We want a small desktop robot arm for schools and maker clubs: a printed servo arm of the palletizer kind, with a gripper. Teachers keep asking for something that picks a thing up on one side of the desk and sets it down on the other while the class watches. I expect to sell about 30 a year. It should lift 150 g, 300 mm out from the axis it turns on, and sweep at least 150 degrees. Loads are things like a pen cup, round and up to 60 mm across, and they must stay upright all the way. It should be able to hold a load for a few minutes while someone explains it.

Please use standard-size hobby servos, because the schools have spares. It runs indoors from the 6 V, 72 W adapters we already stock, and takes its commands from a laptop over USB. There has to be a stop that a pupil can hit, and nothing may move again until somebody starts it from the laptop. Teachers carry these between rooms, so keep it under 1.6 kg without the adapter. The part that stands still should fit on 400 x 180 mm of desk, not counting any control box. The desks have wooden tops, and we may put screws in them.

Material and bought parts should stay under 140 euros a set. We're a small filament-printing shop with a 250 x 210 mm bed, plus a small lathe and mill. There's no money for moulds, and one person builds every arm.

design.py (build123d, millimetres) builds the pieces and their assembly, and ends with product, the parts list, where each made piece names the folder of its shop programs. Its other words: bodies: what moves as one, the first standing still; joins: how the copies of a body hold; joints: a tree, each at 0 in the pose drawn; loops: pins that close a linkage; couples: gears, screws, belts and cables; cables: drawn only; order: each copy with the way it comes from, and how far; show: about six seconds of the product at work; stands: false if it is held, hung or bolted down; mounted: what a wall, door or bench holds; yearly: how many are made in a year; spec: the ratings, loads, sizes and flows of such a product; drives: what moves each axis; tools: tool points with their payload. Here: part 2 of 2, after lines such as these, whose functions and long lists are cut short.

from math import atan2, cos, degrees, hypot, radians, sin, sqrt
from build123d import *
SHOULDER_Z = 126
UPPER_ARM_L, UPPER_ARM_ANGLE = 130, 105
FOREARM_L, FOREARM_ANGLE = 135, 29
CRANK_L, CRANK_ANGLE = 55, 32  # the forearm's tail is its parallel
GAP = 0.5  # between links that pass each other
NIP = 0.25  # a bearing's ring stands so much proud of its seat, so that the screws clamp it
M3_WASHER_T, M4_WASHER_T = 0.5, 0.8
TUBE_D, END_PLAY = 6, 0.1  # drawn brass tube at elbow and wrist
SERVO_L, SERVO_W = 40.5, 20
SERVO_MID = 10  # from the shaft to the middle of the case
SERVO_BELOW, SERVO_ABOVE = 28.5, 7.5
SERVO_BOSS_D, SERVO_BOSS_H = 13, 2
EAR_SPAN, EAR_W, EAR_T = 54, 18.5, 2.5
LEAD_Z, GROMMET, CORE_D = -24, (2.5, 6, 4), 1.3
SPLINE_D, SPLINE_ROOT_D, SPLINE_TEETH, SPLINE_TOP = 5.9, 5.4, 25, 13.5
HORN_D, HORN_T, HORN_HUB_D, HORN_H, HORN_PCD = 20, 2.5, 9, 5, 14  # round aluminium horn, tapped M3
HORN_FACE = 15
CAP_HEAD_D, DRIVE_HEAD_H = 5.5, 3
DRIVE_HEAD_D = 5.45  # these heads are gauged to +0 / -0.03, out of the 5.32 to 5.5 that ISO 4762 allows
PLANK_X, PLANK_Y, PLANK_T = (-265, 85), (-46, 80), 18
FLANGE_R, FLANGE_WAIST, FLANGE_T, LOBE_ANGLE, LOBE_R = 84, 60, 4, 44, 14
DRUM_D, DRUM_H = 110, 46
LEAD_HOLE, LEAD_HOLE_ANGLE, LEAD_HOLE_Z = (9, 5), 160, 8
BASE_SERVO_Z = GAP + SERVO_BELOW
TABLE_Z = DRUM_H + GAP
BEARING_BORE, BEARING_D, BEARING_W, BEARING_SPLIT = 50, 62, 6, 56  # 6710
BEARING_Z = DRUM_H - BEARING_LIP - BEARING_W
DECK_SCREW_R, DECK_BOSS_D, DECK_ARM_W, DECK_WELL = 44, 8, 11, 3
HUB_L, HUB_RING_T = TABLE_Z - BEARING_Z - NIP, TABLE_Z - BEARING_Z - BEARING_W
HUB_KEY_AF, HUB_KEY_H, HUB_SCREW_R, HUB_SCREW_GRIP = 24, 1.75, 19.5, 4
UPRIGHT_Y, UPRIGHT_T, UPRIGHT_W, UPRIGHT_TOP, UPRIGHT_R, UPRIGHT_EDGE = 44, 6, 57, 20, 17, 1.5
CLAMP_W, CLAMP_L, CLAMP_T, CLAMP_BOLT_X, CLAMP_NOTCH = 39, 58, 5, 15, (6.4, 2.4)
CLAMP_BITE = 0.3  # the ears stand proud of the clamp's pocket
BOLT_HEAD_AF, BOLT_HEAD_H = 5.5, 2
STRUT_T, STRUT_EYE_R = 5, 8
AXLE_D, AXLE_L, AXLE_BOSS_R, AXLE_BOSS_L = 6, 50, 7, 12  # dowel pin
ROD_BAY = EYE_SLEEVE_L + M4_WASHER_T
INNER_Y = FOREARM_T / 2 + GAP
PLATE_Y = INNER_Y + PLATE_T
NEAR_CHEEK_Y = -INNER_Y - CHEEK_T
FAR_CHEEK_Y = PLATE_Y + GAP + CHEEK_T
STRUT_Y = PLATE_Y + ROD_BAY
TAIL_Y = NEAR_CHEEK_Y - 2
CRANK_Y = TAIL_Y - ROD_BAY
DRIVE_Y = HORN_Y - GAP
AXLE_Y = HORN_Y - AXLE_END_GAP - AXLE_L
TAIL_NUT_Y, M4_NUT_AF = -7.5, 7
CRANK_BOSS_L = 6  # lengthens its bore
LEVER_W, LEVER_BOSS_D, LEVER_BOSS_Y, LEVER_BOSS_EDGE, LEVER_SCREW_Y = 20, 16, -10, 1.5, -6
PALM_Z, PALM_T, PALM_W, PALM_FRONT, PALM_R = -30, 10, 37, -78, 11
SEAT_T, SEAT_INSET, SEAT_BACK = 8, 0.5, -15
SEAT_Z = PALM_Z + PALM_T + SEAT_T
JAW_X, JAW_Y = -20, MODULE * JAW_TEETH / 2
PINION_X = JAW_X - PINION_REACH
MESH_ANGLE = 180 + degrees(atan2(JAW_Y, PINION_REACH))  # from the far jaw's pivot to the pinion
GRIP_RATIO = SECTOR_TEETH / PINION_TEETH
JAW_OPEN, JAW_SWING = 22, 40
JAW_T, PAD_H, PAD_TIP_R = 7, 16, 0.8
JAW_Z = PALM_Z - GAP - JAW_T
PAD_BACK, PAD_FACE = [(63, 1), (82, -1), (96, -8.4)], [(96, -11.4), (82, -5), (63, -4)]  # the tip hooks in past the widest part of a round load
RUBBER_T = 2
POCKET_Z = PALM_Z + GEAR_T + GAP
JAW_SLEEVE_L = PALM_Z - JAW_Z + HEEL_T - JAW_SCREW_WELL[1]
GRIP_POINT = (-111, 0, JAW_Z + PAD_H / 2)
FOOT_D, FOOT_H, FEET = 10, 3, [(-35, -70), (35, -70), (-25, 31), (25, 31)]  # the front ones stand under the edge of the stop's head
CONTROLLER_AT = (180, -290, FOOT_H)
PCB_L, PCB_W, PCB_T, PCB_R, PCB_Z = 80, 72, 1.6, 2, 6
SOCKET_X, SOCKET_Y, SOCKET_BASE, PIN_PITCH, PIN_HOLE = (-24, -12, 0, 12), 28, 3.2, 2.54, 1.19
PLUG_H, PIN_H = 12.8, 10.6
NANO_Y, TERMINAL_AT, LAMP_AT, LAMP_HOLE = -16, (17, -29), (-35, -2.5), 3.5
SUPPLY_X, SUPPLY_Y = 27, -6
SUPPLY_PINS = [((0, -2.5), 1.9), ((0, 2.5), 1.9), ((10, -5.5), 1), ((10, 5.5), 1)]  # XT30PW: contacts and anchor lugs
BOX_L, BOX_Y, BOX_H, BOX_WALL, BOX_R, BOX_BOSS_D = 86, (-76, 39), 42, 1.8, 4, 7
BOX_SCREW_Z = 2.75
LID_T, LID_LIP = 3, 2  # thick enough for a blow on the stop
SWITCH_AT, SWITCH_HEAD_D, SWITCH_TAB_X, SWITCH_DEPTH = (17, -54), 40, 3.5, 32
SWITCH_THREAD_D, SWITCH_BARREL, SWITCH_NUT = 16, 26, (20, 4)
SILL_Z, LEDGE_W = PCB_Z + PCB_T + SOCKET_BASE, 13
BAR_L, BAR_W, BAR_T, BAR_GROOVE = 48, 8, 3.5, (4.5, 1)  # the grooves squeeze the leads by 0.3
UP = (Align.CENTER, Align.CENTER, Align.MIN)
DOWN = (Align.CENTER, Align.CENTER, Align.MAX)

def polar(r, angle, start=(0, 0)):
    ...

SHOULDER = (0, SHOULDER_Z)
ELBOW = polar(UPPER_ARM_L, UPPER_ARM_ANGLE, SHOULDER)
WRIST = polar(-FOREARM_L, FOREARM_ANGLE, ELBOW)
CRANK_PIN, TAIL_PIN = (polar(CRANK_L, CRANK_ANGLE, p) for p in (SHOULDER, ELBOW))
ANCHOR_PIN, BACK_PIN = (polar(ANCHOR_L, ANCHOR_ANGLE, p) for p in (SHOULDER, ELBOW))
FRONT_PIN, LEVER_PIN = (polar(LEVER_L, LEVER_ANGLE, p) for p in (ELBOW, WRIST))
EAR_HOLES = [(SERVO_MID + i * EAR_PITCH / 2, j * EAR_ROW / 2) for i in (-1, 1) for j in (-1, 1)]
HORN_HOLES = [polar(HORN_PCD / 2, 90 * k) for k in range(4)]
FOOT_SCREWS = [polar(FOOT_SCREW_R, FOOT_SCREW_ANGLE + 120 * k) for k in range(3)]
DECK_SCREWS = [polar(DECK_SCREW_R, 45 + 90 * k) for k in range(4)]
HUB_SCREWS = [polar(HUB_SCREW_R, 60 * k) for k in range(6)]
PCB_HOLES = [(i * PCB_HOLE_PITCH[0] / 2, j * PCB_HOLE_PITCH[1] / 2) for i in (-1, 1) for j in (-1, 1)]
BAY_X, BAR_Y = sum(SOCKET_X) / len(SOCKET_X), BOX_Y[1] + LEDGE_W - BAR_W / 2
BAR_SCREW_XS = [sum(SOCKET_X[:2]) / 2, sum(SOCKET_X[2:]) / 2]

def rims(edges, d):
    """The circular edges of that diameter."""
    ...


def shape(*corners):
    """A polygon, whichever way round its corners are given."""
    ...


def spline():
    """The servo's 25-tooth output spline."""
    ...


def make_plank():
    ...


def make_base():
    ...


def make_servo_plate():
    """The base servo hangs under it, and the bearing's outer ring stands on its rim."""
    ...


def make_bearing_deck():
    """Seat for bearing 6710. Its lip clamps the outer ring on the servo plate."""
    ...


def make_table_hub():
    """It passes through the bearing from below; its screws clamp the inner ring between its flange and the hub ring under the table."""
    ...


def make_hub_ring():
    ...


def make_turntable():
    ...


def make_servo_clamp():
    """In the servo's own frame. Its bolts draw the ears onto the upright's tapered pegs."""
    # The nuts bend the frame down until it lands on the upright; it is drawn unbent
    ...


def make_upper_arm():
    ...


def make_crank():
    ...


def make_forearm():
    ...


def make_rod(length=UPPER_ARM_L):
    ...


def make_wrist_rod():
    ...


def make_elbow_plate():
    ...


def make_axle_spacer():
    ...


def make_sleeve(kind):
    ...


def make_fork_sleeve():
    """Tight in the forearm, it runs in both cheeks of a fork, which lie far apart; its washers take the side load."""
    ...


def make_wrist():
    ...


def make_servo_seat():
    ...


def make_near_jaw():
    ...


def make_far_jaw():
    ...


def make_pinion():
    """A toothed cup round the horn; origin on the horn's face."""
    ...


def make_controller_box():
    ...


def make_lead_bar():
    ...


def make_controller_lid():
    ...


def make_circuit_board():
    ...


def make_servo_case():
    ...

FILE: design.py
def make_servo_shaft():
    boss_top = SERVO_ABOVE + SERVO_BOSS_H
    with BuildPart() as shaft:
        Cylinder(SPLINE_D / 2, boss_top, align=UP)
        extrude(spline().moved(Location((0, 0, boss_top))), SPLINE_TOP - boss_top)
        with Locations((0, 0, SPLINE_TOP)):
            Hole(1.5, 6)
    return shaft.part


def make_horn():
    """Round 25-tooth horn; origin on its outer face."""
    with BuildPart() as horn:
        Cylinder(HORN_D / 2, HORN_T, align=DOWN)
        Cylinder(HORN_HUB_D / 2, HORN_H, align=DOWN)
        extrude(spline().moved(Location((0, 0, SPLINE_TOP - HORN_FACE))), -HORN_H, mode=Mode.SUBTRACT)
        Hole(1.6)
        with Locations(*HORN_HOLES):
            Hole(1.5)
    return horn.part


def make_ring(bore, outside, width):
    with BuildPart() as ring:
        Cylinder(outside / 2, width, align=UP)
        Hole(bore / 2)
    return ring.part


def make_pan_screw(d, length, pointed=False):
    head_d, head_h = {2.9: (5.5, 2.4), 3: (5.6, 2.4), 4: (8, 3.1)}[d]
    with BuildPart() as screw:
        Cylinder(head_d / 2, head_h, align=UP)
        fillet(screw.edges().sort_by(Axis.Z)[-1], 0.55 * head_h)
        Cylinder(d / 2, length, align=DOWN)
        chamfer(screw.edges().sort_by(Axis.Z)[0], (0.36 if pointed else 0.12) * d)
        with Locations((0, 0, head_h)):
            for turn in (0, 90):
                Box(0.5 * head_d, 0.12 * head_d, 0.6 * head_h, rotation=(0, 0, turn), align=DOWN, mode=Mode.SUBTRACT)
    return screw.part


def make_countersunk_screw(d, length, head_d, wood=False):
    tip_r, tip_l = (0.15, 1.2 * d) if wood else (0.4 * d, 0.1 * d)
    with BuildPart() as screw:
        with BuildSketch(Plane.XZ):
            add(shape((0, 0), (head_d / 2, 0), (d / 2, (d - head_d) / 2), (d / 2, tip_l - length), (tip_r, -length), (0, -length)))
        revolve(axis=Axis.Z)
        with BuildSketch():
            if wood:
                Rectangle(d, d / 4)
                Rectangle(d / 4, d)
            else:
                RegularPolygon(1.25, 6, major_radius=False)
        extrude(amount=-1.7, mode=Mode.SUBTRACT)
    return screw.part


def make_clamp_bolt():
    with BuildPart() as bolt:
        with BuildSketch():
            RegularPolygon(BOLT_HEAD_AF / 2, 6, major_radius=False, rotation=90)
        extrude(amount=BOLT_HEAD_H)
        Cylinder(1.5, 20, align=DOWN)
        chamfer(bolt.edges().sort_by(Axis.Z)[0], 0.36)
    return bolt.part


def make_lock_nut(d):
    across, hexagon_h, height = {3: (5.5, 2.4, 4), 4: (M4_NUT_AF, 3.2, 5)}[d]
    with BuildPart() as nut:
        with BuildSketch():
            RegularPolygon(across / 2, 6, major_radius=False)
        extrude(amount=hexagon_h)
        Cylinder(0.47 * across, height, align=UP)
        fillet(nut.edges().sort_by(Axis.Z)[-1], 0.6)
        Hole(d / 2)
    return nut.part


def make_socket_screw(length, button=False, cap_d=CAP_HEAD_D):
    """M3, with a cap head or a button head."""
    head_d, head_h, key = (5.7, 1.65, 2) if button else (cap_d, DRIVE_HEAD_H, 2.5)
    with BuildPart() as screw:
        Cylinder(head_d / 2, head_h, align=UP)
        fillet(screw.edges().sort_by(Axis.Z)[-1], 1.4 if button else 0.3)
        Cylinder(1.5, length, align=DOWN)
        chamfer(screw.edges().sort_by(Axis.Z)[0], 0.36)
        with BuildSketch(Plane.XY.offset(head_h)):
            RegularPolygon(key / 2, 6, major_radius=False)
        extrude(amount=-head_h / 2, mode=Mode.SUBTRACT)
    return screw.part


def make_rubber_pad():
    """As it lies on the far jaw's pad."""
    with BuildPart() as pad:
        with BuildSketch():
            add(shape(*[(-forward, outward) for forward, outward in PAD_FACE], *[(-forward, outward - RUBBER_T) for forward, outward in PAD_FACE[::-1]]))
        extrude(amount=PAD_H / 2, both=True)
    return pad.part


def make_rubber_foot():
    with BuildPart() as foot:
        Cone(FOOT_D / 2 - 0.8, FOOT_D / 2, FOOT_H, align=DOWN)
    return foot.part


def make_axle():
    with BuildPart() as axle:
        Cylinder(AXLE_D / 2, AXLE_L, align=UP)
        chamfer(axle.edges().filter_by(GeomType.CIRCLE), 0.6)
    return axle.part


def make_servo_socket():
    """Molex KK 254, three pins, with its keying wall."""
    with BuildPart() as socket:
        Box(3 * PIN_PITCH, 5.8, SOCKET_BASE, align=UP)
        with Locations((0, -2.2)):
            Box(2 * PIN_PITCH, 1.4, 11.5, align=UP)
        with Locations((0, 0, -3.4)):
            with GridLocations(PIN_PITCH, 0, 3, 1):
                Box(0.64, 0.64, PIN_H + 3.4, align=UP)
    return socket.part


def make_servo_plug():
    """Molex KK 254 housing; its two ribs straddle the header's wall."""
    with BuildPart() as plug:
        with BuildSketch():
            with Locations((0, 0.95)):
                Rectangle(8.1, 4.8)
            with Locations((-3.2, -1.95), (3.2, -1.95)):
                Rectangle(1, 1)
        extrude(amount=PLUG_H)
        with GridLocations(PIN_PITCH, 0, 3, 1):
            Box(0.6, 0.6, PLUG_H, align=UP, mode=Mode.SUBTRACT)
            with Locations((0, 0, PLUG_H)):
                Hole(0.8, SOCKET_BASE + PLUG_H - PIN_H)
    return plug.part


def make_supply_socket():
    """XT30PW-M, with its mouth toward +x; origin between its contacts' tails."""
    mouth_x, shell_l, mid = 13, 10, 2.6
    with BuildPart() as socket:
        with BuildSketch(Plane.YZ.offset(mouth_x)) as shell:
            Rectangle(10.2, 2 * mid, align=(Align.CENTER, Align.MIN))
            fillet(shell.vertices().group_by(Axis.X)[0], 2)
        extrude(amount=-shell_l)
        with BuildSketch(Plane.YZ.offset(mouth_x)) as mouth:
            with Locations((0, mid)):
                Rectangle(9, 4)
            fillet(mouth.vertices().group_by(Axis.X)[0], 1.5)
        extrude(amount=-6, mode=Mode.SUBTRACT)
        # Two contacts, and an anchor lug on each side
        for (x, y), d in SUPPLY_PINS:
            with Locations((x - 1, y, mid)):
                Box(2 if x else mouth_x - 1, 2, 2, align=(Align.MIN, Align.CENTER, Align.CENTER))
            with Locations((x, y, mid)):
                Cylinder(d / 2 - 0.15, mid + 3, align=DOWN)
    return socket.part


def make_stop_switch():
    """Mushroom button that latches when struck; origin on the lid's face."""
    with BuildPart() as switch:
        Cylinder(10, 2, align=UP)
        Cylinder(7, 14, align=UP)
        with Locations((0, 0, 12)):
            Cylinder(SWITCH_HEAD_D / 2, 12, align=UP)
        fillet(rims(switch.edges(), SWITCH_HEAD_D).sort_by(Axis.Z)[-1], 4)
        Cylinder(SWITCH_THREAD_D / 2, SWITCH_BARREL, align=DOWN)
        with GridLocations(2 * SWITCH_TAB_X, 0, 2, 1):
            Box(0.8, 4.8, SWITCH_DEPTH, align=DOWN)
    return switch.part


# ---------------------------------------------------------------- Places


def at(point, y=0):
    return (point[0], y, point[1])


def link(point, angle, y=0):
    return Location(at(point, y), (0, -angle, 0))


def near(point, y):
    """On a pivot, facing -y."""
    return Location(at(point, y), (90, 0, 0))


def far(point, y):
    """On a pivot, facing +y."""
    return Location(at(point, y), (-90, 0, 0))


FLIP = Rot(180, 0, 0)
ON_PLANK, ON_TABLE, ON_WRIST, ON_DESK = Pos(0, 0, PLANK_T), Pos(0, 0, PLANK_T + TABLE_Z), Pos(at(WRIST)), Pos(CONTROLLER_AT)
PINION_TURN = MESH_ANGLE - 180 + GRIP_RATIO * JAW_OPEN
BASE_SERVO = ON_PLANK * Pos(0, 0, BASE_SERVO_Z)
SHOULDER_SERVO = Plane(at(SHOULDER, UPRIGHT_Y), x_dir=(0, 0, -1), z_dir=(0, -1, 0)).location
ELBOW_SERVO = Plane(at(SHOULDER, -UPRIGHT_Y), x_dir=(0, 0, -1), z_dir=(0, 1, 0)).location
GRIP_SERVO = ON_WRIST * Pos(PINION_X, 0, SEAT_Z) * FLIP
SERVOS = [BASE_SERVO, SHOULDER_SERVO, ELBOW_SERVO, GRIP_SERVO]
SHAFTS = [servo * Rot(0, 0, turn) for servo, turn in zip(SERVOS, (0, UPPER_ARM_ANGLE, -CRANK_ANGLE, -PINION_TURN))]
HORNS = [shaft * Pos(0, 0, HORN_FACE) for shaft in SHAFTS]
CLAMP_POINTS = [(x, SHOULDER_Z - SERVO_MID) for x in (-CLAMP_BOLT_X, CLAMP_BOLT_X)]
CLAMP_Y = UPRIGHT_Y + CLAMP_BITE + CLAMP_T
CLAMP_SEATS = [far(p, CLAMP_Y) for p in CLAMP_POINTS] + [near(p, -CLAMP_Y) for p in CLAMP_POINTS]
GRIP_EARS = [ON_WRIST * Pos(PINION_X + x, y) for x, y in EAR_HOLES]
NEAR_PIVOT, FAR_PIVOT = ON_WRIST * Pos(JAW_X, -JAW_Y), ON_WRIST * Pos(JAW_X, JAW_Y)
NEAR_JAW = NEAR_PIVOT * Location((0, 0, JAW_Z), (0, 0, JAW_OPEN))
FAR_JAW = FAR_PIVOT * Location((0, 0, JAW_Z), (0, 0, -JAW_OPEN))
PADS = [NEAR_JAW * Pos(0, 0, PAD_H / 2) * FLIP, FAR_JAW * Pos(0, 0, PAD_H / 2)]
FORK_Y = (NEAR_CHEEK_Y - END_PLAY / 2, FAR_CHEEK_Y + END_PLAY / 2)  # the ends of a fork's sleeve
SOCKETS = [ON_DESK * Pos(x, SOCKET_Y, PCB_Z + PCB_T) for x in SOCKET_X]

if __name__ == "__main__":
    rod, clamp = make_rod(), make_servo_clamp()
    eye_sleeve, jaw_sleeve, fork_sleeve = make_sleeve("eye"), make_sleeve("jaw"), make_fork_sleeve()
    case, shaft, horn = make_servo_case(), make_servo_shaft(), make_horn()
    washer4, washer3, nut4, nut3 = make_ring(4.3, 9, M4_WASHER_T), make_ring(3.2, 7, M3_WASHER_T), make_lock_nut(4), make_lock_nut(3)
    m4x20, m4x40, m3x20, m3x25 = make_pan_screw(4, 20), make_pan_screw(4, 40), make_socket_screw(20, button=True), make_pan_screw(3, 25)
    centre_screw, drive_screw, horn_screw = make_socket_screw(6, button=True), make_socket_screw(4, cap_d=DRIVE_HEAD_D), make_socket_screw(6)
    short_screw, long_screw, deck_screw = (make_pan_screw(2.9, length, True) for length in (9.5, 13, 22))
    foot_screw, clamp_bolt = make_countersunk_screw(4, 16, 8, wood=True), make_clamp_bolt()
    socket, plug, rubber, foot = make_servo_socket(), make_servo_plug(), make_rubber_pad(), make_rubber_foot()
    assembly = Compound(children=[
        Location((0, 0, 0)) * make_plank(),  # Plank-1
        ON_PLANK * make_base(),  # Base-1
        *[Location((x, y, PLANK_T + FLANGE_T)) * foot_screw for x, y in FOOT_SCREWS],  # Foot screw
        BASE_SERVO * make_servo_plate(),  # Servo plate-1
        ON_PLANK * Pos(0, 0, BEARING_Z + NIP) * make_bearing_deck(),  # Bearing deck-1
        *[ON_PLANK * Pos(x, y, DRUM_H - DECK_WELL) * deck_screw for x, y in DECK_SCREWS],  # Deck screw
        ON_PLANK * Pos(0, 0, BEARING_Z) * make_ring(BEARING_SPLIT + 0.1, BEARING_D, BEARING_W),  # Bearing outer ring-1
        ON_PLANK * Pos(0, 0, BEARING_Z) * make_ring(BEARING_BORE, BEARING_SPLIT, BEARING_W),  # Bearing inner ring-1
        ON_PLANK * Pos(0, 0, BEARING_Z) * make_table_hub(),  # Table hub-1
        ON_TABLE * Pos(0, 0, -HUB_RING_T) * make_hub_ring(),  # Hub ring-1
        ON_TABLE * make_turntable(),  # Turntable-1
        *[ON_TABLE * Pos(x, y, -NIP - HUB_SCREW_GRIP) * FLIP * short_screw for x, y in HUB_SCREWS],  # Hub screw
        # Servos of base and gripper, then those of shoulder and elbow. Horns count base, shoulder, elbow, gripper.
        *[place * case for place in (BASE_SERVO, GRIP_SERVO)],  # Servo case
        *[place * shaft for place in (SHAFTS[0], SHAFTS[3])],  # Servo shaft
        *[place * case for place in (SHOULDER_SERVO, ELBOW_SERVO)],  # Arm servo case
        *[place * shaft for place in SHAFTS[1:3]],  # Arm servo shaft
        *[place * horn for place in HORNS],  # Horn
        *[place * centre_screw for place in HORNS],  # Centre screw
        *[place * Pos(x, y) * drive_screw for place in HORNS[:3] for x, y in HORN_HOLES],  # Drive screw
        *[HORNS[3] * Pos(x, y, SEAT_Z - HORN_FACE - PALM_Z) * horn_screw for x, y in HORN_HOLES],  # Horn screw
        *[BASE_SERVO * Pos(x, y, -EAR_T) * FLIP * washer3 for x, y in EAR_HOLES],  # Small washer
        *[BASE_SERVO * Pos(x, y, -EAR_T - M3_WASHER_T) * FLIP * short_screw for x, y in EAR_HOLES],  # Servo screw
        *[place * Pos(0, 0, -CLAMP_BITE) * clamp for place in (SHOULDER_SERVO, ELBOW_SERVO)],  # Servo clamp
        *[seat * Pos(0, 0, BOLT_HEAD_H + UPRIGHT_Y - UPRIGHT_T - CLAMP_Y) * FLIP * clamp_bolt for seat in CLAMP_SEATS],  # Clamp bolt
        *[seat * washer3 for seat in CLAMP_SEATS],  # Small washer
        *[seat * Pos(0, 0, M3_WASHER_T) * nut3 for seat in CLAMP_SEATS],  # Small nut
        # Links
        link(SHOULDER, UPPER_ARM_ANGLE) * make_upper_arm(),  # Upper arm-1
        far(SHOULDER, AXLE_Y) * make_axle(),  # Axle-1
        far(SHOULDER, CRANK_Y + CRANK_BOSS_L + GAP / 2) * make_axle_spacer(),  # Axle spacer-1
        link(SHOULDER, CRANK_ANGLE) * make_crank(),  # Crank-1
        link(ELBOW, FOREARM_ANGLE) * make_forearm(),  # Forearm-1
        link(ELBOW, 0) * make_elbow_plate(),  # Elbow plate-1
        link(CRANK_PIN, UPPER_ARM_ANGLE, (CRANK_Y + TAIL_Y) / 2) * rod,  # Rod-1
        link(ANCHOR_PIN, UPPER_ARM_ANGLE, (PLATE_Y + STRUT_Y) / 2) * rod,  # Rod-2
        link(LEVER_PIN, FOREARM_ANGLE, (PLATE_Y + STRUT_Y) / 2) * make_wrist_rod(),  # Wrist rod-1
        # Anchor pivot
        near(ANCHOR_PIN, STRUT_Y) * eye_sleeve,  # Eye sleeve-1
        near(ANCHOR_PIN, PLATE_Y) * m4x20,  # Short pivot screw-1
        far(ANCHOR_PIN, PLATE_Y) * washer4,  # Washer-1
        far(ANCHOR_PIN, STRUT_Y + STRUT_T) * washer4,  # Washer-2
        far(ANCHOR_PIN, STRUT_Y + STRUT_T + M4_WASHER_T) * nut4,  # Nut-1
        # Elbow plate, back pivot
        far(BACK_PIN, PLATE_Y) * eye_sleeve,  # Eye sleeve-2
        near(BACK_PIN, INNER_Y) * make_countersunk_screw(4, 20, 8.96),  # Sunk pivot screw-1
        near(BACK_PIN, STRUT_Y) * washer4,  # Washer-3
        far(BACK_PIN, STRUT_Y) * nut4,  # Nut-2
        # Elbow plate, front pivot
        far(FRONT_PIN, PLATE_Y) * eye_sleeve,  # Eye sleeve-3
        near(FRONT_PIN, INNER_Y - M4_WASHER_T) * m4x20,  # Short pivot screw-2
        near(FRONT_PIN, INNER_Y) * washer4,  # Washer-4
        near(FRONT_PIN, STRUT_Y) * washer4,  # Washer-5
        far(FRONT_PIN, STRUT_Y) * nut4,  # Nut-3
        # Crank pivot
        far(CRANK_PIN, CRANK_Y) * eye_sleeve,  # Eye sleeve-4
        near(CRANK_PIN, -DRIVE_Y - M4_WASHER_T) * make_pan_screw(4, 25),  # Crank screw-1
        near(CRANK_PIN, -DRIVE_Y) * washer4,  # Washer-6
        near(CRANK_PIN, TAIL_Y) * washer4,  # Washer-7
        far(CRANK_PIN, TAIL_Y) * nut4,  # Nut-4
        # Tail pivot
        near(TAIL_PIN, TAIL_Y) * eye_sleeve,  # Eye sleeve-5
        near(TAIL_PIN, CRANK_Y) * m4x20,  # Short pivot screw-3
        far(TAIL_PIN, CRANK_Y) * washer4,  # Washer-8
        far(TAIL_PIN, TAIL_NUT_Y) * Rot(0, 0, -FOREARM_ANGLE) * nut4,  # Nut-5
        # Elbow pivot
        far(ELBOW, FORK_Y[0]) * fork_sleeve,  # Elbow sleeve-1
        far(ELBOW, FORK_Y[1] + M4_WASHER_T) * m4x40,  # Elbow screw-1
        far(ELBOW, FORK_Y[1]) * washer4,  # Washer-9
        near(ELBOW, FORK_Y[0]) * washer4,  # Washer-10
        near(ELBOW, FORK_Y[0] - M4_WASHER_T) * nut4,  # Nut-6
        # Wrist pivot
        far(WRIST, FORK_Y[0]) * fork_sleeve,  # Wrist sleeve-1
        near(WRIST, FORK_Y[0] - M4_WASHER_T) * m4x40,  # Wrist screw-1
        near(WRIST, FORK_Y[0]) * washer4,  # Washer-11
        far(WRIST, FORK_Y[1]) * washer4,  # Washer-12
        far(WRIST, FORK_Y[1] + M4_WASHER_T) * nut4,  # Nut-7
        # Lever pivot
        far(LEVER_PIN, PLATE_Y) * eye_sleeve,  # Eye sleeve-6
        near(LEVER_PIN, LEVER_SCREW_Y) * make_pan_screw(4, 30),  # Long pivot screw-1
        near(LEVER_PIN, STRUT_Y) * washer4,  # Washer-13
        far(LEVER_PIN, STRUT_Y) * nut4,  # Nut-8
        # Gripper
        ON_WRIST * make_wrist(),  # Wrist-1
        ON_WRIST * Pos(0, 0, SEAT_Z) * make_servo_seat(),  # Servo seat-1
        *[ear * Pos(0, 0, POCKET_Z) * FLIP * m3x25 for ear in GRIP_EARS[:2]],  # Palm screw
        *[ear * Pos(0, 0, SEAT_Z - SEAT_T) * FLIP * m3x20 for ear in GRIP_EARS[2:]],  # Gripper servo screw
        *[ear * Pos(0, 0, SEAT_Z + EAR_T) * washer3 for ear in GRIP_EARS],  # Small washer
        *[ear * Location((0, 0, SEAT_Z + EAR_T + M3_WASHER_T), (0, 0, 90)) * nut3 for ear in GRIP_EARS],  # Small nut
        HORNS[3] * FLIP * make_pinion(),  # Pinion-1
        NEAR_JAW * make_near_jaw(),  # Near jaw-1
        FAR_JAW * make_far_jaw(),  # Far jaw-1
        *[place * rubber for place in PADS],  # Rubber pad
        NEAR_PIVOT * Pos(0, 0, PALM_Z) * FLIP * jaw_sleeve,  # Near jaw sleeve-1
        FAR_PIVOT * Pos(0, 0, PALM_Z) * FLIP * jaw_sleeve,  # Far jaw sleeve-1
        *[pivot * Pos(0, 0, PALM_Z - JAW_SLEEVE_L) * FLIP * washer3 for pivot in (NEAR_PIVOT, FAR_PIVOT)],  # Small washer
        NEAR_PIVOT * Pos(0, 0, PALM_Z - JAW_SLEEVE_L - M3_WASHER_T) * FLIP * make_socket_screw(45, button=True),  # Near jaw screw-1
        FAR_PIVOT * Pos(0, 0, PALM_Z - JAW_SLEEVE_L - M3_WASHER_T) * FLIP * make_socket_screw(35, button=True),  # Far jaw screw-1
        *[pivot * Pos(0, 0, SEAT_Z) * washer3 for pivot in (NEAR_PIVOT, FAR_PIVOT)],  # Small washer
        *[pivot * Pos(0, 0, SEAT_Z + M3_WASHER_T) * nut3 for pivot in (NEAR_PIVOT, FAR_PIVOT)],  # Small nut
        # Controller
        ON_DESK * make_controller_box(),  # Controller box-1
        *[ON_DESK * Pos(x, y) * foot for x, y in FEET],  # Rubber foot
        ON_DESK * Pos(0, 0, PCB_Z) * make_circuit_board(),  # Circuit board-1
        ON_DESK * Pos(0, 0, BOX_H) * make_controller_lid(),  # Controller lid-1
        ON_DESK * Pos(*SWITCH_AT, BOX_H + LID_T) * make_stop_switch(),  # Stop switch-1
        ON_DESK * Pos(*SWITCH_AT, BOX_H) * FLIP * make_ring(SWITCH_THREAD_D, *SWITCH_NUT),  # Switch nut-1
        *[ON_DESK * Pos(x, y, BOX_SCREW_Z) * FLIP * long_screw for x, y in PCB_HOLES],  # Box screw
        ON_DESK * Pos(SUPPLY_X, SUPPLY_Y, PCB_Z + PCB_T) * make_supply_socket(),  # Supply socket-1
        *[place * socket for place in SOCKETS],  # Servo socket
        *[place * Pos(0, 0, SOCKET_BASE) * plug for place in SOCKETS],  # Servo plug
        ON_DESK * Pos(0, BAR_Y, SILL_Z) * make_lead_bar(),  # Lead bar-1
        *[ON_DESK * Pos(x, BAR_Y, SILL_Z + BAR_T) * short_screw for x in BAR_SCREW_XS],  # Bar screw
    ])


def copies(name, *numbers):
    return [f"{name}-{n}" for n in numbers]


def put(names, way, travel):
    return {"put": [names] if isinstance(names, str) else names, "from": list(way), "travel": travel}


def drive_screws(horn):
    return copies("Drive screw", *range(4 * horn - 3, 4 * horn + 1))


def fit_horn(servo, n, horn, way):
    """On the bench, with the servo centred: the horn, its centre screw and its driving pins."""
    return [{"put": [f"{servo} case-{n}", f"{servo} shaft-{n}"]}, put(f"Horn-{horn}", way, 10), put(f"Centre screw-{horn}", way, 10), put(drive_screws(horn), way, 10)]


def printed(folder, finish="white plastic", material="PLA"):
    return {"folder": folder, "material": material, "finish": finish}


def turned(folder):
    return {"folder": folder, "material": "brass C360", "finish": "brass"}


def hinge(name, on, moves, point, **more):
    return {"name": name, "type": "hinge", "on": on, "moves": moves, "at": point, "axis": FROM_NEAR, **more}


def lead(servo, plug, body, route):
    """A servo's flat lead as its three cores, from the grommet along route to the plug. A point of the route is body, place, heading, and the way across the lead."""
    grommet = SERVOS[servo] * Pos(SERVO_MID - SERVO_L / 2 - GROMMET[0], 0, LEAD_Z)
    top, pin = ((SOCKETS[plug] * Pos(0, 0, z)).position for z in (SOCKET_BASE + PLUG_H, PIN_H))
    grip = [(ON_DESK * Pos(SOCKET_X[plug], BAR_Y + side * BAR_W / 2, SILL_Z + BAR_GROOVE[1] / 2)).position for side in (1, -1)]
    arch = [*((place, FROM_NEAR) for place in grip), (grip[1] + (0, -5, 5), FROM_ABOVE), (top + (0, 11, 0), FROM_ABOVE), (top + (0, 5.5, 5.5), FROM_NEAR)]
    points = [(body, grommet.position, -grommet.x_axis.direction, grommet.y_axis.direction), *route, *(("frame", place, heading, (1, 0, 0)) for place, heading in arch)]
    return [{"d": CORE_D, "finish": f"{colour} plastic",
             "through": [*([on, list(Vector(place) + Vector(across).normalized() * k * CORE_D), list(Vector(heading).normalized())] for on, place, heading, across in points),
                         *(["frame", list(place + (k * PIN_PITCH, 0, 0)), FROM_BELOW] for place in (top, pin))]}
            for k, colour in ((-1, "#e0802c"), (0, "#b8281c"), (1, "#4a2618"))]


def lying(x, y, heading, z=2):
    """A point of a route where the lead lies flat."""
    return ("frame", (x, y, z), (*polar(1, heading), 0), (*polar(1, heading + 90), 0))


def switch_wire(side, lane, turn_x):
    """From a tab of the stop switch, round a loop in the box's free bay, into the terminal."""
    tab_z, pin_x, pin_z = BOX_H + LID_T - SWITCH_DEPTH + 2, TERMINAL_AT[0] + side * PIN_PITCH, PCB_Z + PCB_T + 4
    route = [((SWITCH_AT[0] + side * SWITCH_TAB_X, SWITCH_AT[1] - side * 3, tab_z), (-1, -0.3 * side, 0)), ((0, lane, tab_z + 2), (-1, 0, 0.2)), ((turn_x, lane, 21), (-1, 0, 0)),
             ((turn_x, lane, 5), (1, 0, 0)), ((pin_x - 12, lane, 7), (1, 0, 0.2)), ((pin_x, TERMINAL_AT[1] - 4, pin_z), FROM_FAR)]
    return {"d": 2.2, "finish": "red plastic", "through": [["frame", list((ON_DESK * Pos(place)).position), list(Vector(heading).normalized())] for place, heading in route]}


FROM_ABOVE, FROM_BELOW, FROM_NEAR, FROM_FAR = (0, 0, 1), (0, 0, -1), (0, -1, 0), (0, 1, 0)
ALONG_ARM = at(polar(1, UPPER_ARM_ANGLE))
SERVO = "MG996R standard servo, metal gears, 6 V, 1.08 N m and 2.5 A at stall"
ARM_SERVO = "TD-8135MG standard servo, 35 kg cm class, metal gears, 6 V, 3.2 N m and 2.9 A at stall"
BEARING = "ball bearing 6710-2RS 50 x 62 x 6"
STOP = "emergency stop button, red 40 mm mushroom head, latching, twist to release, M16 x 1 with nut, one break contact, 2 A at 30 V DC"
SHAFT_THREAD = [{"male": False, "d": 3, "pitch": 0.5, "from": [0, 0, SPLINE_TOP], "to": [0, 0, SPLINE_TOP - 6]}]
# Their makers give only the stall torque; rated is a third of it.
SERVO_RATING = {"rated": 0.36, "peak": 1.08, "speed": 350, "brake": False}
ARM_SERVO_RATING = {"rated": 1.07, "peak": 3.2, "speed": 210, "brake": False}

product = {
    "name": "Printed four-servo palletizer arm",
    "yearly": 30,
    "pieces": {
        "Plank": {"folder": "plank", "material": "MDF", "finish": "white paint", "inside": "MDF"},
        "Base": printed("base"),
        "Servo plate": printed("servo_plate", material="PETG"),  # PETG for what holds a servo that runs warm
        "Bearing deck": printed("bearing_deck"),
        "Table hub": printed("table_hub"),
        "Hub ring": printed("hub_ring"),
        "Turntable": printed("turntable", material="PETG"),
        "Servo clamp": printed("servo_clamp", material="PETG"),
        "Upper arm": printed("upper_arm"),
        "Axle spacer": printed("axle_spacer"),
        "Crank": printed("crank"),
        "Forearm": printed("forearm"),
        "Elbow plate": printed("elbow_plate", "black plastic"),
        "Rod": printed("rod", "black plastic"),
        "Wrist rod": printed("wrist_rod", "black plastic"),
        "Wrist": printed("wrist"),
        "Servo seat": printed("servo_seat", material="PETG"),
        "Pinion": printed("pinion"),
        "Near jaw": printed("near_jaw"),
        "Far jaw": printed("far_jaw"),
        "Controller box": printed("controller_box", "black plastic"),
        "Controller lid": printed("controller_lid", "black plastic"),
        "Lead bar": printed("lead_bar", "black plastic"),
        "Circuit board": {"folder": "circuit_board", "material": "FR4"},
        "Eye sleeve": turned("eye_sleeve"),
        "Elbow sleeve": turned("fork_sleeve"),
        "Wrist sleeve": turned("fork_sleeve"),
        "Near jaw sleeve": turned("jaw_sleeve"),
        "Far jaw sleeve": turned("jaw_sleeve"),
        "Servo case": {"bought": SERVO, "finish": "black plastic", "grams": 52},
        "Servo shaft": {"bought": SERVO, "finish": "brass", "grams": 3, "threads": SHAFT_THREAD},
        "Arm servo case": {"bought": ARM_SERVO, "finish": "black plastic", "grams": 54},
        "Arm servo shaft": {"bought": ARM_SERVO, "finish": "steel", "grams": 3, "threads": SHAFT_THREAD},
        "Horn": {"bought": "round aluminium servo horn 25T, 20 mm, four holes tapped M3", "material": "aluminium 6061-T6", "finish": "aluminium", "grams": 2.2,
                 "threads": [{"male": False, "d": 3, "pitch": 0.5, "from": [x, y, 0], "to": [x, y, -HORN_T]} for x, y in HORN_HOLES]},
        "Bearing outer ring": {"bought": BEARING, "finish": "steel", "grams": 19},
        "Bearing inner ring": {"bought": BEARING, "finish": "steel", "grams": 15},
        "Rubber pad": {"bought": "self-adhesive soft silicone strip 34 x 16 x 2", "material": "silicone", "finish": "white plastic", "grams": 1.2},
        "Rubber foot": {"bought": "FOOT 10x3"},
        "Axle": {"bought": "ISO2338 6x50"},
        "Foot screw": {"bought": "WOOD 4x16"},
        "Deck screw": {"bought": "TAPPING 2.9x22"},
        "Servo screw": {"bought": "TAPPING 2.9x9.5"},
        "Bar screw": {"bought": "TAPPING 2.9x9.5"},
        "Box screw": {"bought": "TAPPING 2.9x13"},
        "Hub screw": {"bought": "TAPPING 2.9x9.5"},
        "Centre screw": {"bought": "ISO7380 M3x6"},  # all screws in horns and shafts take thread lock
        "Drive screw": {"bought": "ISO4762 M3x4"},  # plain heads, gauged on receipt, so that every one is tight in its hole
        "Horn screw": {"bought": "ISO4762 M3x6"},
        "Palm screw": {"bought": "ISO7045 M3x25"},
        "Gripper servo screw": {"bought": "ISO7380 M3x20"},  # its low head stays inside the palm, clear of the sector that swings under it
        "Far jaw screw": {"bought": "ISO7380 M3x35"},
        "Near jaw screw": {"bought": "long button head screw, M3, 45 mm", "finish": "zinc steel", "grams": 2.3, "threads": [{"male": True, "d": 3, "pitch": 0.5, "from": [0, 0, 0], "to": [0, 0, -45]}]},
        "Clamp bolt": {"bought": "ISO4017 M3x20"},
        "Short pivot screw": {"bought": "ISO7045 M4x20"},
        "Crank screw": {"bought": "ISO7045 M4x25"},
        "Long pivot screw": {"bought": "ISO7045 M4x30"},
        "Elbow screw": {"bought": "ISO7045 M4x40"},
        "Wrist screw": {"bought": "ISO7045 M4x40"},
        "Sunk pivot screw": {"bought": "ISO10642 M4x20"},
        "Washer": {"bought": "ISO7089 M4"},
        "Small washer": {"bought": "ISO7089 M3"},
        "Nut": {"bought": "ISO10511 M4"},
        "Small nut": {"bought": "ISO10511 M3"},
        "Servo socket": {"bought": "pin header connector Molex KK 254, 3 tinned contacts, keyed, 4 A", "finish": "white plastic", "grams": 0.4},
        "Servo plug": {"bought": "cable connector Molex KK 254, 3 crimp terminals, keyed, 4 A", "finish": "white plastic", "grams": 0.5},
        "Supply socket": {"bought": "DC power socket XT30PW-M, 6 V supply, 15 A", "finish": "yellow plastic", "grams": 1},
        "Stop switch": {"bought": STOP, "finish": "red plastic", "grams": 25, "threads": [{"male": True, "d": SWITCH_THREAD_D, "pitch": 1, "from": [0, 0, 0], "to": [0, 0, -20]}]},
        "Switch nut": {"bought": STOP, "finish": "black plastic", "grams": 2, "threads": [{"male": False, "d": SWITCH_THREAD_D, "pitch": 1, "from": [0, 0, 0], "to": [0, 0, SWITCH_NUT[1]]}]},
    },
    "bodies": {
        "frame": ["Plank-1", "Base-1"],  # takes the controller too, which stands on its rubber feet
        "table": ["Turntable-1", "Table hub-1", "Hub ring-1", "Bearing inner ring-1", *copies("Hub screw", *range(1, 7)), "Servo shaft-1", "Horn-1", "Centre screw-1", *drive_screws(1),
                  *copies("Arm servo case", 1, 2), *copies("Servo clamp", 1, 2), *copies("Clamp bolt", 1, 2, 3, 4), *copies("Small washer", 5, 6, 7, 8), *copies("Small nut", 1, 2, 3, 4),
                  "Axle-1", "Axle spacer-1", "Eye sleeve-1", "Short pivot screw-1", *copies("Washer", 1, 2), "Nut-1"],
        "upper arm": ["Upper arm-1", "Arm servo shaft-1", "Horn-2", "Centre screw-2", *drive_screws(2)],
        "crank": ["Crank-1", "Arm servo shaft-2", "Horn-3", "Centre screw-3", *drive_screws(3), "Eye sleeve-4", "Crank screw-1", *copies("Washer", 6, 7), "Nut-4"],
        "forearm": ["Forearm-1", "Eye sleeve-5", "Short pivot screw-3", "Elbow sleeve-1", "Elbow screw-1", "Wrist sleeve-1", "Wrist screw-1", *copies("Washer", *range(8, 13)), *copies("Nut", 5, 6, 7)],
        "drive rod": ["Rod-1"],
        "levelling rod": ["Rod-2"],
        "elbow plate": ["Elbow plate-1", *copies("Eye sleeve", 2, 3), "Sunk pivot screw-1", "Short pivot screw-2", *copies("Washer", 3, 4, 5), *copies("Nut", 2, 3)],
        "wrist rod": ["Wrist rod-1"],
        "wrist": ["Wrist-1", "Servo seat-1", "Servo case-2", "Eye sleeve-6", "Long pivot screw-1", "Washer-13", "Nut-8",
                  *copies("Palm screw", 1, 2), *copies("Gripper servo screw", 1, 2), *copies("Small washer", *range(9, 17)), *copies("Small nut", *range(5, 11)),
                  "Near jaw sleeve-1", "Far jaw sleeve-1", "Near jaw screw-1", "Far jaw screw-1"],
        "pinion": ["Pinion-1", "Servo shaft-2", "Horn-4", "Centre screw-4", *copies("Horn screw", 1, 2, 3, 4)],
        "near jaw": ["Near jaw-1", "Rubber pad-1"],
        "far jaw": ["Far jaw-1", "Rubber pad-2"],
    },

    "joins": [
        # Both rings are clamped as well. At full reach the arm tips the table with 1.2 N m, which is 22 N on each lip; the servo gets none of it.
        ["Bearing outer ring-1", "Bearing deck-1", "press"],
        ["Bearing inner ring-1", "Table hub-1", "press"],
        ["Axle-1", "Turntable-1", "press"],  # the two centre screws shut it in
        # The fit only takes out the backlash: the heads drive by their shape, and the link can't back off them
        *[[screw, driven, "press"] for n, driven in enumerate(("Table hub-1", "Upper arm-1", "Crank-1"), 1) for screw in drive_screws(n)],
        *[[f"Eye sleeve-{n}", seat, "press"] for n, seat in enumerate(("Turntable-1", "Elbow plate-1", "Elbow plate-1", "Crank-1", "Forearm-1", "Wrist-1"), 1)],
        *[[sleeve, "Forearm-1", "press"] for sleeve in ("Elbow sleeve-1", "Wrist sleeve-1")],
        *[[sleeve, "Wrist-1", "press"] for sleeve in ("Near jaw sleeve-1", "Far jaw sleeve-1")],
        *[[foot, "Controller box-1", "glue"] for foot in copies("Rubber foot", 1, 2, 3, 4)],
        ["Rubber pad-1", "Near jaw-1", "glue"],
        ["Rubber pad-2", "Far jaw-1", "glue"],
        ["Supply socket-1", "Circuit board-1", "solder"],
        *[[f"Servo socket-{n}", "Circuit board-1", "solder"] for n in (1, 2, 3, 4)],
        *[[f"Servo plug-{n}", f"Servo socket-{n}", "press"] for n in (1, 2, 3, 4)],  # plugged in by hand, held by the contacts' springs
    ],
    "joints": [
        {"name": "base", "type": "hinge", "on": "frame", "moves": "table", "at": [0, 0, PLANK_T + TABLE_Z], "axis": FROM_ABOVE, "range": [-90, 90]},
        # The two ranges depend on each other: the controller keeps upper arm and crank 35 to 158 degrees apart
        hinge("shoulder", "table", "upper arm", at(SHOULDER), range=[-40, 80], after={"elbow": -5}),
        hinge("elbow", "table", "crank", at(SHOULDER, CRANK_Y), range=[-60, 60], after={"shoulder": 22}),
        hinge("elbow pivot", "upper arm", "forearm", at(ELBOW)),
        hinge("crank pivot", "crank", "drive rod", at(CRANK_PIN, TAIL_Y)),
        hinge("anchor pivot", "table", "levelling rod", at(ANCHOR_PIN, PLATE_Y)),
        hinge("plate pivot", "forearm", "elbow plate", at(ELBOW, INNER_Y)),
        hinge("front pivot", "elbow plate", "wrist rod", at(FRONT_PIN, PLATE_Y)),
        hinge("wrist pivot", "forearm", "wrist", at(WRIST)),
        {"name": "gripper", "type": "hinge", "on": "wrist", "moves": "pinion", "at": list(HORNS[3].position), "axis": FROM_ABOVE, "range": [-JAW_OPEN * GRIP_RATIO, (JAW_SWING - JAW_OPEN) * GRIP_RATIO]},
        {"name": "near jaw", "type": "hinge", "on": "wrist", "moves": "near jaw", "at": list(NEAR_JAW.position), "axis": FROM_ABOVE},
        {"name": "far jaw", "type": "hinge", "on": "wrist", "moves": "far jaw", "at": list(FAR_JAW.position), "axis": FROM_ABOVE},
    ],
    "loops": [
        {"between": ["drive rod", "forearm"], "at": at(TAIL_PIN, TAIL_Y), "axis": FROM_NEAR},
        {"between": ["levelling rod", "elbow plate"], "at": at(BACK_PIN, PLATE_Y), "axis": FROM_NEAR},
        {"between": ["wrist rod", "wrist"], "at": at(LEVER_PIN, PLATE_Y), "axis": FROM_NEAR},
    ],
    "couples": [
        {"follows": "far jaw", "drive": "gripper", "ratio": -1 / GRIP_RATIO, "between": ["Far jaw-1", "Pinion-1"]},
        {"follows": "near jaw", "drive": "far jaw", "ratio": -1, "between": ["Near jaw-1", "Far jaw-1"]},
    ],
    # The rods lead the wrist's moment into the table. With the payload, the shoulder then holds 0.54 N m at most (17% of stall, 0.5 A) and the elbow 0.44;
    # friction and acceleration add 0.15. The gripper's rated torque presses each pad with 3.7 N.
    "drives": [
        {"joint": "base", "by": ["Servo case-1", "Servo shaft-1"], **SERVO_RATING},
        {"joint": "shoulder", "by": ["Arm servo case-1", "Arm servo shaft-1"], **ARM_SERVO_RATING},
        {"joint": "elbow", "by": ["Arm servo case-2", "Arm servo shaft-2"], **ARM_SERVO_RATING},
        {"joint": "gripper", "by": ["Servo case-2", "Servo shaft-2"], **SERVO_RATING},
    ],
    "tools": [{"on": "Wrist-1", "at": list((ON_WRIST * Pos(GRIP_POINT)).position), "payload_kg": 0.15}],
    # Servo rail: 6 V, 12 A from a mains adapter on the XT30 socket J1, through fuse F1 (15 A) and the contact of relay K1 (16 A), with 1000 uF across it. Each servo has a 3 A fuse of its own (F2 to F5).
    # Logic: 5 V, 50 mA for the Arduino Nano, from USB or from the low-drop regulator U1, which is fed ahead of the relay through F6 and D2. The Nano keeps its 4.5 V down to 5.1 V on the rail,
    # and 470 uF behind D2 bridge deeper dips for 8 ms.
    # Each servo holds its own motor driver and potentiometer; its lead is signal (orange), 6 V (red) and ground (brown), 22 AWG. Together they stall at 10.8 A.
    # Gripper: J3, 2.5 A, pulses from D9.  Base: J4, 2.5 A, D6.  Shoulder: J5, 2.9 A, D5.  Elbow: J6, 2.9 A, D3. The loops on the desk pay out as the table turns.
    # Their common return passes the shunt R8, read at A7: the controller ends the gripper's squeeze at 0.8 A more, and backs off a jammed axis.
    # Each lead is the servo's own 300 mm and a plug-in extension that ends in the keyed plug, drawn as one
    # Stop switch: two 16 AWG wires to terminal J2, looped so that the lid can be laid aside; it opens the coil of K1 (6 V, 70 mA), which cuts all four drives. There are no brakes, so the arm then sinks.
    # Input D2 of the Nano senses the switched rail: when it falls, program and pulses stop. Input D4 senses the coil's wire in the same way, so the pulses stop even if K1 sticks. Closing the switch moves nothing, for a servo without pulses stays limp;
    # the arm is laid in its rest pose, and only a start typed over USB wakes the servos there, one by one.
    "cables": [
        *lead(3, 0, "wrist", [("wrist", (-230, -8, 197), (-0.5, -0.8, -0.3), (1, -0.6, 0)), ("wrist", (-235, -36, 172), (0, -0.5, -1), (1, 0, 0)), ("frame", (-208, -72, 34), (0.2, -0.4, -1), (1, 0, 0)),
                              lying(-208, -115, 265), lying(-212, -270, 270), lying(-165, -320, 0), lying(-118, -275, 85), lying(-60, -232, 0), lying(20, -270, 0), lying(100, -200, 20), lying(138, -196, 0), lying(156, -214, 270, 8)]),
        *lead(0, 1, "frame", [("frame", (-24, 0, 23.5), (-1, 0, 0.1), (0, 1, 0)), ("frame", (*polar(DRUM_D / 2 - 1, LEAD_HOLE_ANGLE), PLANK_T + LEAD_HOLE_Z + 1), (*polar(1, LEAD_HOLE_ANGLE), 0), (*polar(1, LEAD_HOLE_ANGLE - 90), 0)),
                              ("frame", (-72, 30, 28), (-1, 0.2, 0), (0.2, 1, 0)), ("frame", (-94, 20, 27), (-0.6, -1, -0.1), (-1, 0.6, 0)), ("frame", (-108, -40, 22), (0, -1, -0.1), (-1, 0, 0)),
                              ("frame", (-106, -75, 14), (0.1, -1, -0.3), (0, 0, 1)), lying(-103, -110, 270, 3), lying(-98, -195, 290), lying(-60, -218, 0), lying(20, -240, 0), lying(100, -187, 15), lying(144, -184, 0), lying(168, -210, 270, 7)]),
        *lead(1, 2, "table", [("table", (-12, 67, 148), (-1, -0.1, -0.1), (0, -1, 0)), ("table", (-60, 30, 122), (-0.4, -1, -0.4), (1, -0.4, 0)), ("frame", (-80, -42, 90), (-0.1, -1, -0.8), (1, 0, 0)),
                              ("frame", (-83, -88, 40), (0, -0.5, -1), (1, 0, 0)), lying(-82, -125, 270), lying(-80, -180, 280), lying(-55, -203, 0), lying(-32, -175, 80), lying(-12, -158, 0), lying(6, -180, 280), lying(28, -205, 0),
                              lying(100, -174, 10), lying(150, -172, 0), lying(180, -206, 270, 6)]),
        *lead(2, 3, "table", [("table", (5, -72, 143), (0.6, -0.6, -0.3), (0.7, 0.7, 0)), ("table", (8, -78, 122), (0, 0, -1), (1, 0, 0)), ("frame", (2, -78, 72), (-0.2, -0.1, -1), (1, 0, 0)),
                              ("frame", (-9, -92, 24), (-0.1, -0.5, -1), (1, 0, 0)), lying(-4, -122, 300), lying(18, -152, 290), lying(38, -180, 0), lying(56, -145, 80), lying(80, -120, 0), lying(112, -150, 320),
                              lying(156, -160, 0), lying(192, -202, 270, 5)]),
        switch_wire(-1, SWITCH_AT[1] + 2, -22),
        switch_wire(1, SWITCH_AT[1] - 4, -26),
    ],
    "order": [
        # Base and turntable, built aside. The servo goes in last, from below: its driving pins centre it in the hub, and then its ears are screwed down.
        {"group": "deck", "steps": [{"put": ["Bearing deck-1"]}, put(["Bearing outer ring-1", "Bearing inner ring-1"], FROM_BELOW, 10), put("Table hub-1", FROM_BELOW, 15)]},
        {"group": "table", "steps": [{"put": ["Turntable-1"]}, put("Eye sleeve-1", FROM_NEAR, 10),
                                     {"put": copies("Clamp bolt", 1, 2), "path": [[0, -55, 0], [0, 0, 70]]}, {"put": copies("Clamp bolt", 3, 4), "path": [[0, 25, 0], [0, 0, 70]]}]},
        {"group": "base servo", "steps": fit_horn("Servo", 1, 1, FROM_ABOVE)},
        {"group": "base", "steps": [
            {"put": ["Base-1"]},
            put("Servo plate-1", FROM_ABOVE, 25),
            put("@deck", FROM_ABOVE, 15),
            put(copies("Deck screw", 1, 2, 3, 4), FROM_ABOVE, 25),
            put("Hub ring-1", FROM_ABOVE, 10),
            put("@table", FROM_ABOVE, 15),
            put(copies("Hub screw", *range(1, 7)), FROM_BELOW, 55),
            put("@base servo", FROM_BELOW, 50),
            *({"put": copies(name, 1, 2), "path": [[0, 0, -11], [-6, 0, 0], [0, 0, -30]]} for name in ("Small washer", "Servo screw")),  # round the lead's grommet
            *(put(copies(name, 3, 4), FROM_BELOW, 40) for name in ("Small washer", "Servo screw"))]},
        {"put": ["Plank-1"]},
        put("@base", FROM_ABOVE, 20),
        put(copies("Foot screw", 1, 2, 3), FROM_ABOVE, 20),
        # Upper arm; its axle is pressed in through the near window against a tube in the far one, where the servo follows with its horn
        put("Upper arm-1", ALONG_ARM, 60),
        put("Axle-1", FROM_NEAR, 80),
        {"group": "shoulder servo", "steps": fit_horn("Arm servo", 1, 2, FROM_NEAR)},
        put("@shoulder servo", FROM_FAR, 25),
        put("Servo clamp-1", FROM_FAR, 35),
        put(copies("Small washer", 5, 6), FROM_FAR, 30),
        put(copies("Small nut", 1, 2), FROM_FAR, 30),
        put("Axle spacer-1", FROM_NEAR, 40),
        # Elbow plate with the levelling rod, which slides onto the anchor's sleeve
        {"group": "levelling", "steps": [{"put": ["Elbow plate-1"]}, put(copies("Eye sleeve", 2, 3), FROM_FAR, 10), put("Rod-2", FROM_FAR, 10),
                                         put("Sunk pivot screw-1", FROM_NEAR, 25), put("Washer-3", FROM_FAR, 15), put("Nut-2", FROM_FAR, 15)]},
        {"put": ["@levelling"], "path": [[0, -ROD_BAY, 0], at(polar(60, 60))]},
        put("Washer-1", FROM_NEAR, 10),
        put("Short pivot screw-1", FROM_NEAR, 25),
        put("Washer-2", FROM_FAR, 15),
        put("Nut-1", FROM_FAR, 15),
        # Forearm; a sleeve is pressed through it while a tube backs the far cheek
        {"group": "forearm", "steps": [{"put": ["Forearm-1"]}, put("Nut-5", FROM_FAR, 12), put("Eye sleeve-5", FROM_NEAR, 10)]},
        put("@forearm", at(polar(1, FOREARM_ANGLE)), 220),
        put("Elbow sleeve-1", FROM_NEAR, 35),
        put("Washer-9", FROM_FAR, 10),
        put("Elbow screw-1", FROM_FAR, 45),
        put("Washer-10", FROM_NEAR, 15),
        put("Nut-6", FROM_NEAR, 15),
        # Crank and drive rod are joined aside, and slide onto the axle and the tail's sleeve; the elbow servo follows through the window
        {"group": "crank", "steps": [{"put": ["Crank-1"]}, put("Eye sleeve-4", FROM_FAR, 10), put("Rod-1", FROM_FAR, 10), put("Washer-6", FROM_NEAR, 10), put("Crank screw-1", FROM_NEAR, 30),
                                     put("Washer-7", FROM_FAR, 15), put("Nut-4", FROM_FAR, 15)]},
        {"put": ["@crank"], "path": [[0, AXLE_Y - CRANK_Y - CRANK_BOSS_L - GAP, 0], [0, 0, 60]]},
        put("Washer-8", FROM_NEAR, 10),
        put("Short pivot screw-3", FROM_NEAR, 25),
        {"group": "elbow servo", "steps": fit_horn("Arm servo", 2, 3, FROM_FAR)},
        put("@elbow servo", FROM_NEAR, 25),
        put("Servo clamp-2", FROM_NEAR, 35),
        put(copies("Small washer", 7, 8), FROM_NEAR, 30),
        put(copies("Small nut", 3, 4), FROM_NEAR, 30),
        # Gripper, built aside
        {"group": "near jaw", "steps": [{"put": ["Near jaw-1"]}, put("Rubber pad-1", FROM_FAR, 10)]},
        {"group": "far jaw", "steps": [{"put": ["Far jaw-1"]}, put("Rubber pad-2", FROM_NEAR, 10)]},
        {"group": "gripper servo", "steps": [{"put": ["Servo seat-1"]}, put(["Servo case-2", "Servo shaft-2"], FROM_ABOVE, 20), put(copies("Gripper servo screw", 1, 2), FROM_BELOW, 25),
                                             put(copies("Small washer", 11, 12), FROM_ABOVE, 12), put(copies("Small nut", 7, 8), FROM_ABOVE, 12)]},
        {"group": "gripper", "steps": [
            {"put": ["Wrist-1"]},
            put("Eye sleeve-6", FROM_FAR, 10),
            put(["Near jaw sleeve-1", "Far jaw sleeve-1"], FROM_BELOW, 10),
            {"put": ["@gripper servo"], "path": [[0, 0, 6], [-80, 0, 0]]},
            put(copies("Palm screw", 1, 2), FROM_BELOW, 35),
            *({"put": names, "path": [[0, 0, 13.5], [-20, 0, 0]]} for names in (copies("Small washer", 9, 10), copies("Small nut", 5, 6))),
            put("Horn-4", FROM_BELOW, 15),
            put("Centre screw-4", FROM_BELOW, 15),
            put("Pinion-1", FROM_BELOW, 15),
            put(copies("Horn screw", 1, 2, 3, 4), FROM_BELOW, 15),
            put("@far jaw", FROM_BELOW, 25),
            put("@near jaw", FROM_BELOW, 25),
            put(copies("Small washer", 13, 14), FROM_BELOW, 10),
            put(["Near jaw screw-1", "Far jaw screw-1"], FROM_BELOW, 50),
            put(copies("Small washer", 15, 16), FROM_ABOVE, 20),
            put(copies("Small nut", 9, 10), FROM_ABOVE, 20)]},
        put("@gripper", (-1, 0, 0), 60),
        put("Wrist sleeve-1", FROM_NEAR, 35),
        put("Washer-11", FROM_NEAR, 10),
        put("Wrist screw-1", FROM_NEAR, 45),
        put("Washer-12", FROM_FAR, 15),
        put("Nut-7", FROM_FAR, 15),
        # The wrist rod goes onto both its sleeves at once
        put("Wrist rod-1", FROM_FAR, 15),
        put("Washer-4", FROM_NEAR, 10),
        put(["Short pivot screw-2", "Long pivot screw-1"], FROM_NEAR, 35),
        put(copies("Washer", 5, 13), FROM_FAR, 15),
        put(copies("Nut", 3, 8), FROM_FAR, 15),
        # Controller
        {"group": "board", "steps": [{"put": ["Circuit board-1"]}, put([*copies("Servo socket", 1, 2, 3, 4), "Supply socket-1"], FROM_ABOVE, 10)]},
        {"group": "lid", "steps": [{"put": ["Controller lid-1"]}, put("Stop switch-1", FROM_ABOVE, 40), put("Switch nut-1", FROM_BELOW, 35)]},
        {"group": "controller", "steps": [{"put": ["Controller box-1"]}, put("@board", FROM_ABOVE, 50), put("@lid", FROM_ABOVE, 45), put(copies("Box screw", 1, 2, 3, 4), FROM_BELOW, 20),
                                          put(copies("Rubber foot", 1, 2, 3, 4), FROM_BELOW, 10)]},
        put("@controller", FROM_ABOVE, 20),
        put(copies("Servo plug", 1, 2, 3, 4), FROM_ABOVE, 40),
        put("Lead bar-1", FROM_ABOVE, 25),
        put(copies("Bar screw", 1, 2), FROM_ABOVE, 25),
    ],
    "show": [
        {"move": {"base": -40, "gripper": 28}, "seconds": 0.8},
        {"move": {"shoulder": 42, "elbow": 22}, "seconds": 1},
        {"move": {"gripper": -26}, "seconds": 0.5},
        {"move": {"shoulder": -10, "elbow": -25}, "seconds": 1},
        {"move": {"base": 55}, "seconds": 1.2},
        {"move": {"shoulder": 50, "elbow": 15}, "seconds": 1},
        {"move": {"gripper": 28}, "seconds": 0.5},
        {"move": {"base": 0, "shoulder": 0, "elbow": 0, "gripper": 0}, "seconds": 1},
    ],
    "stands": False,
    "mounted": ["Plank-1"],  # loose, the narrow board would tip at full reach to the side: it is installed with two 3.5 x 30 screws into the desk
    "spec": {"grams": 1330, "volts": 6, "watts": 72},  # estimate: 580 g for the arm, 590 g for the plank, 160 g for the controller
}
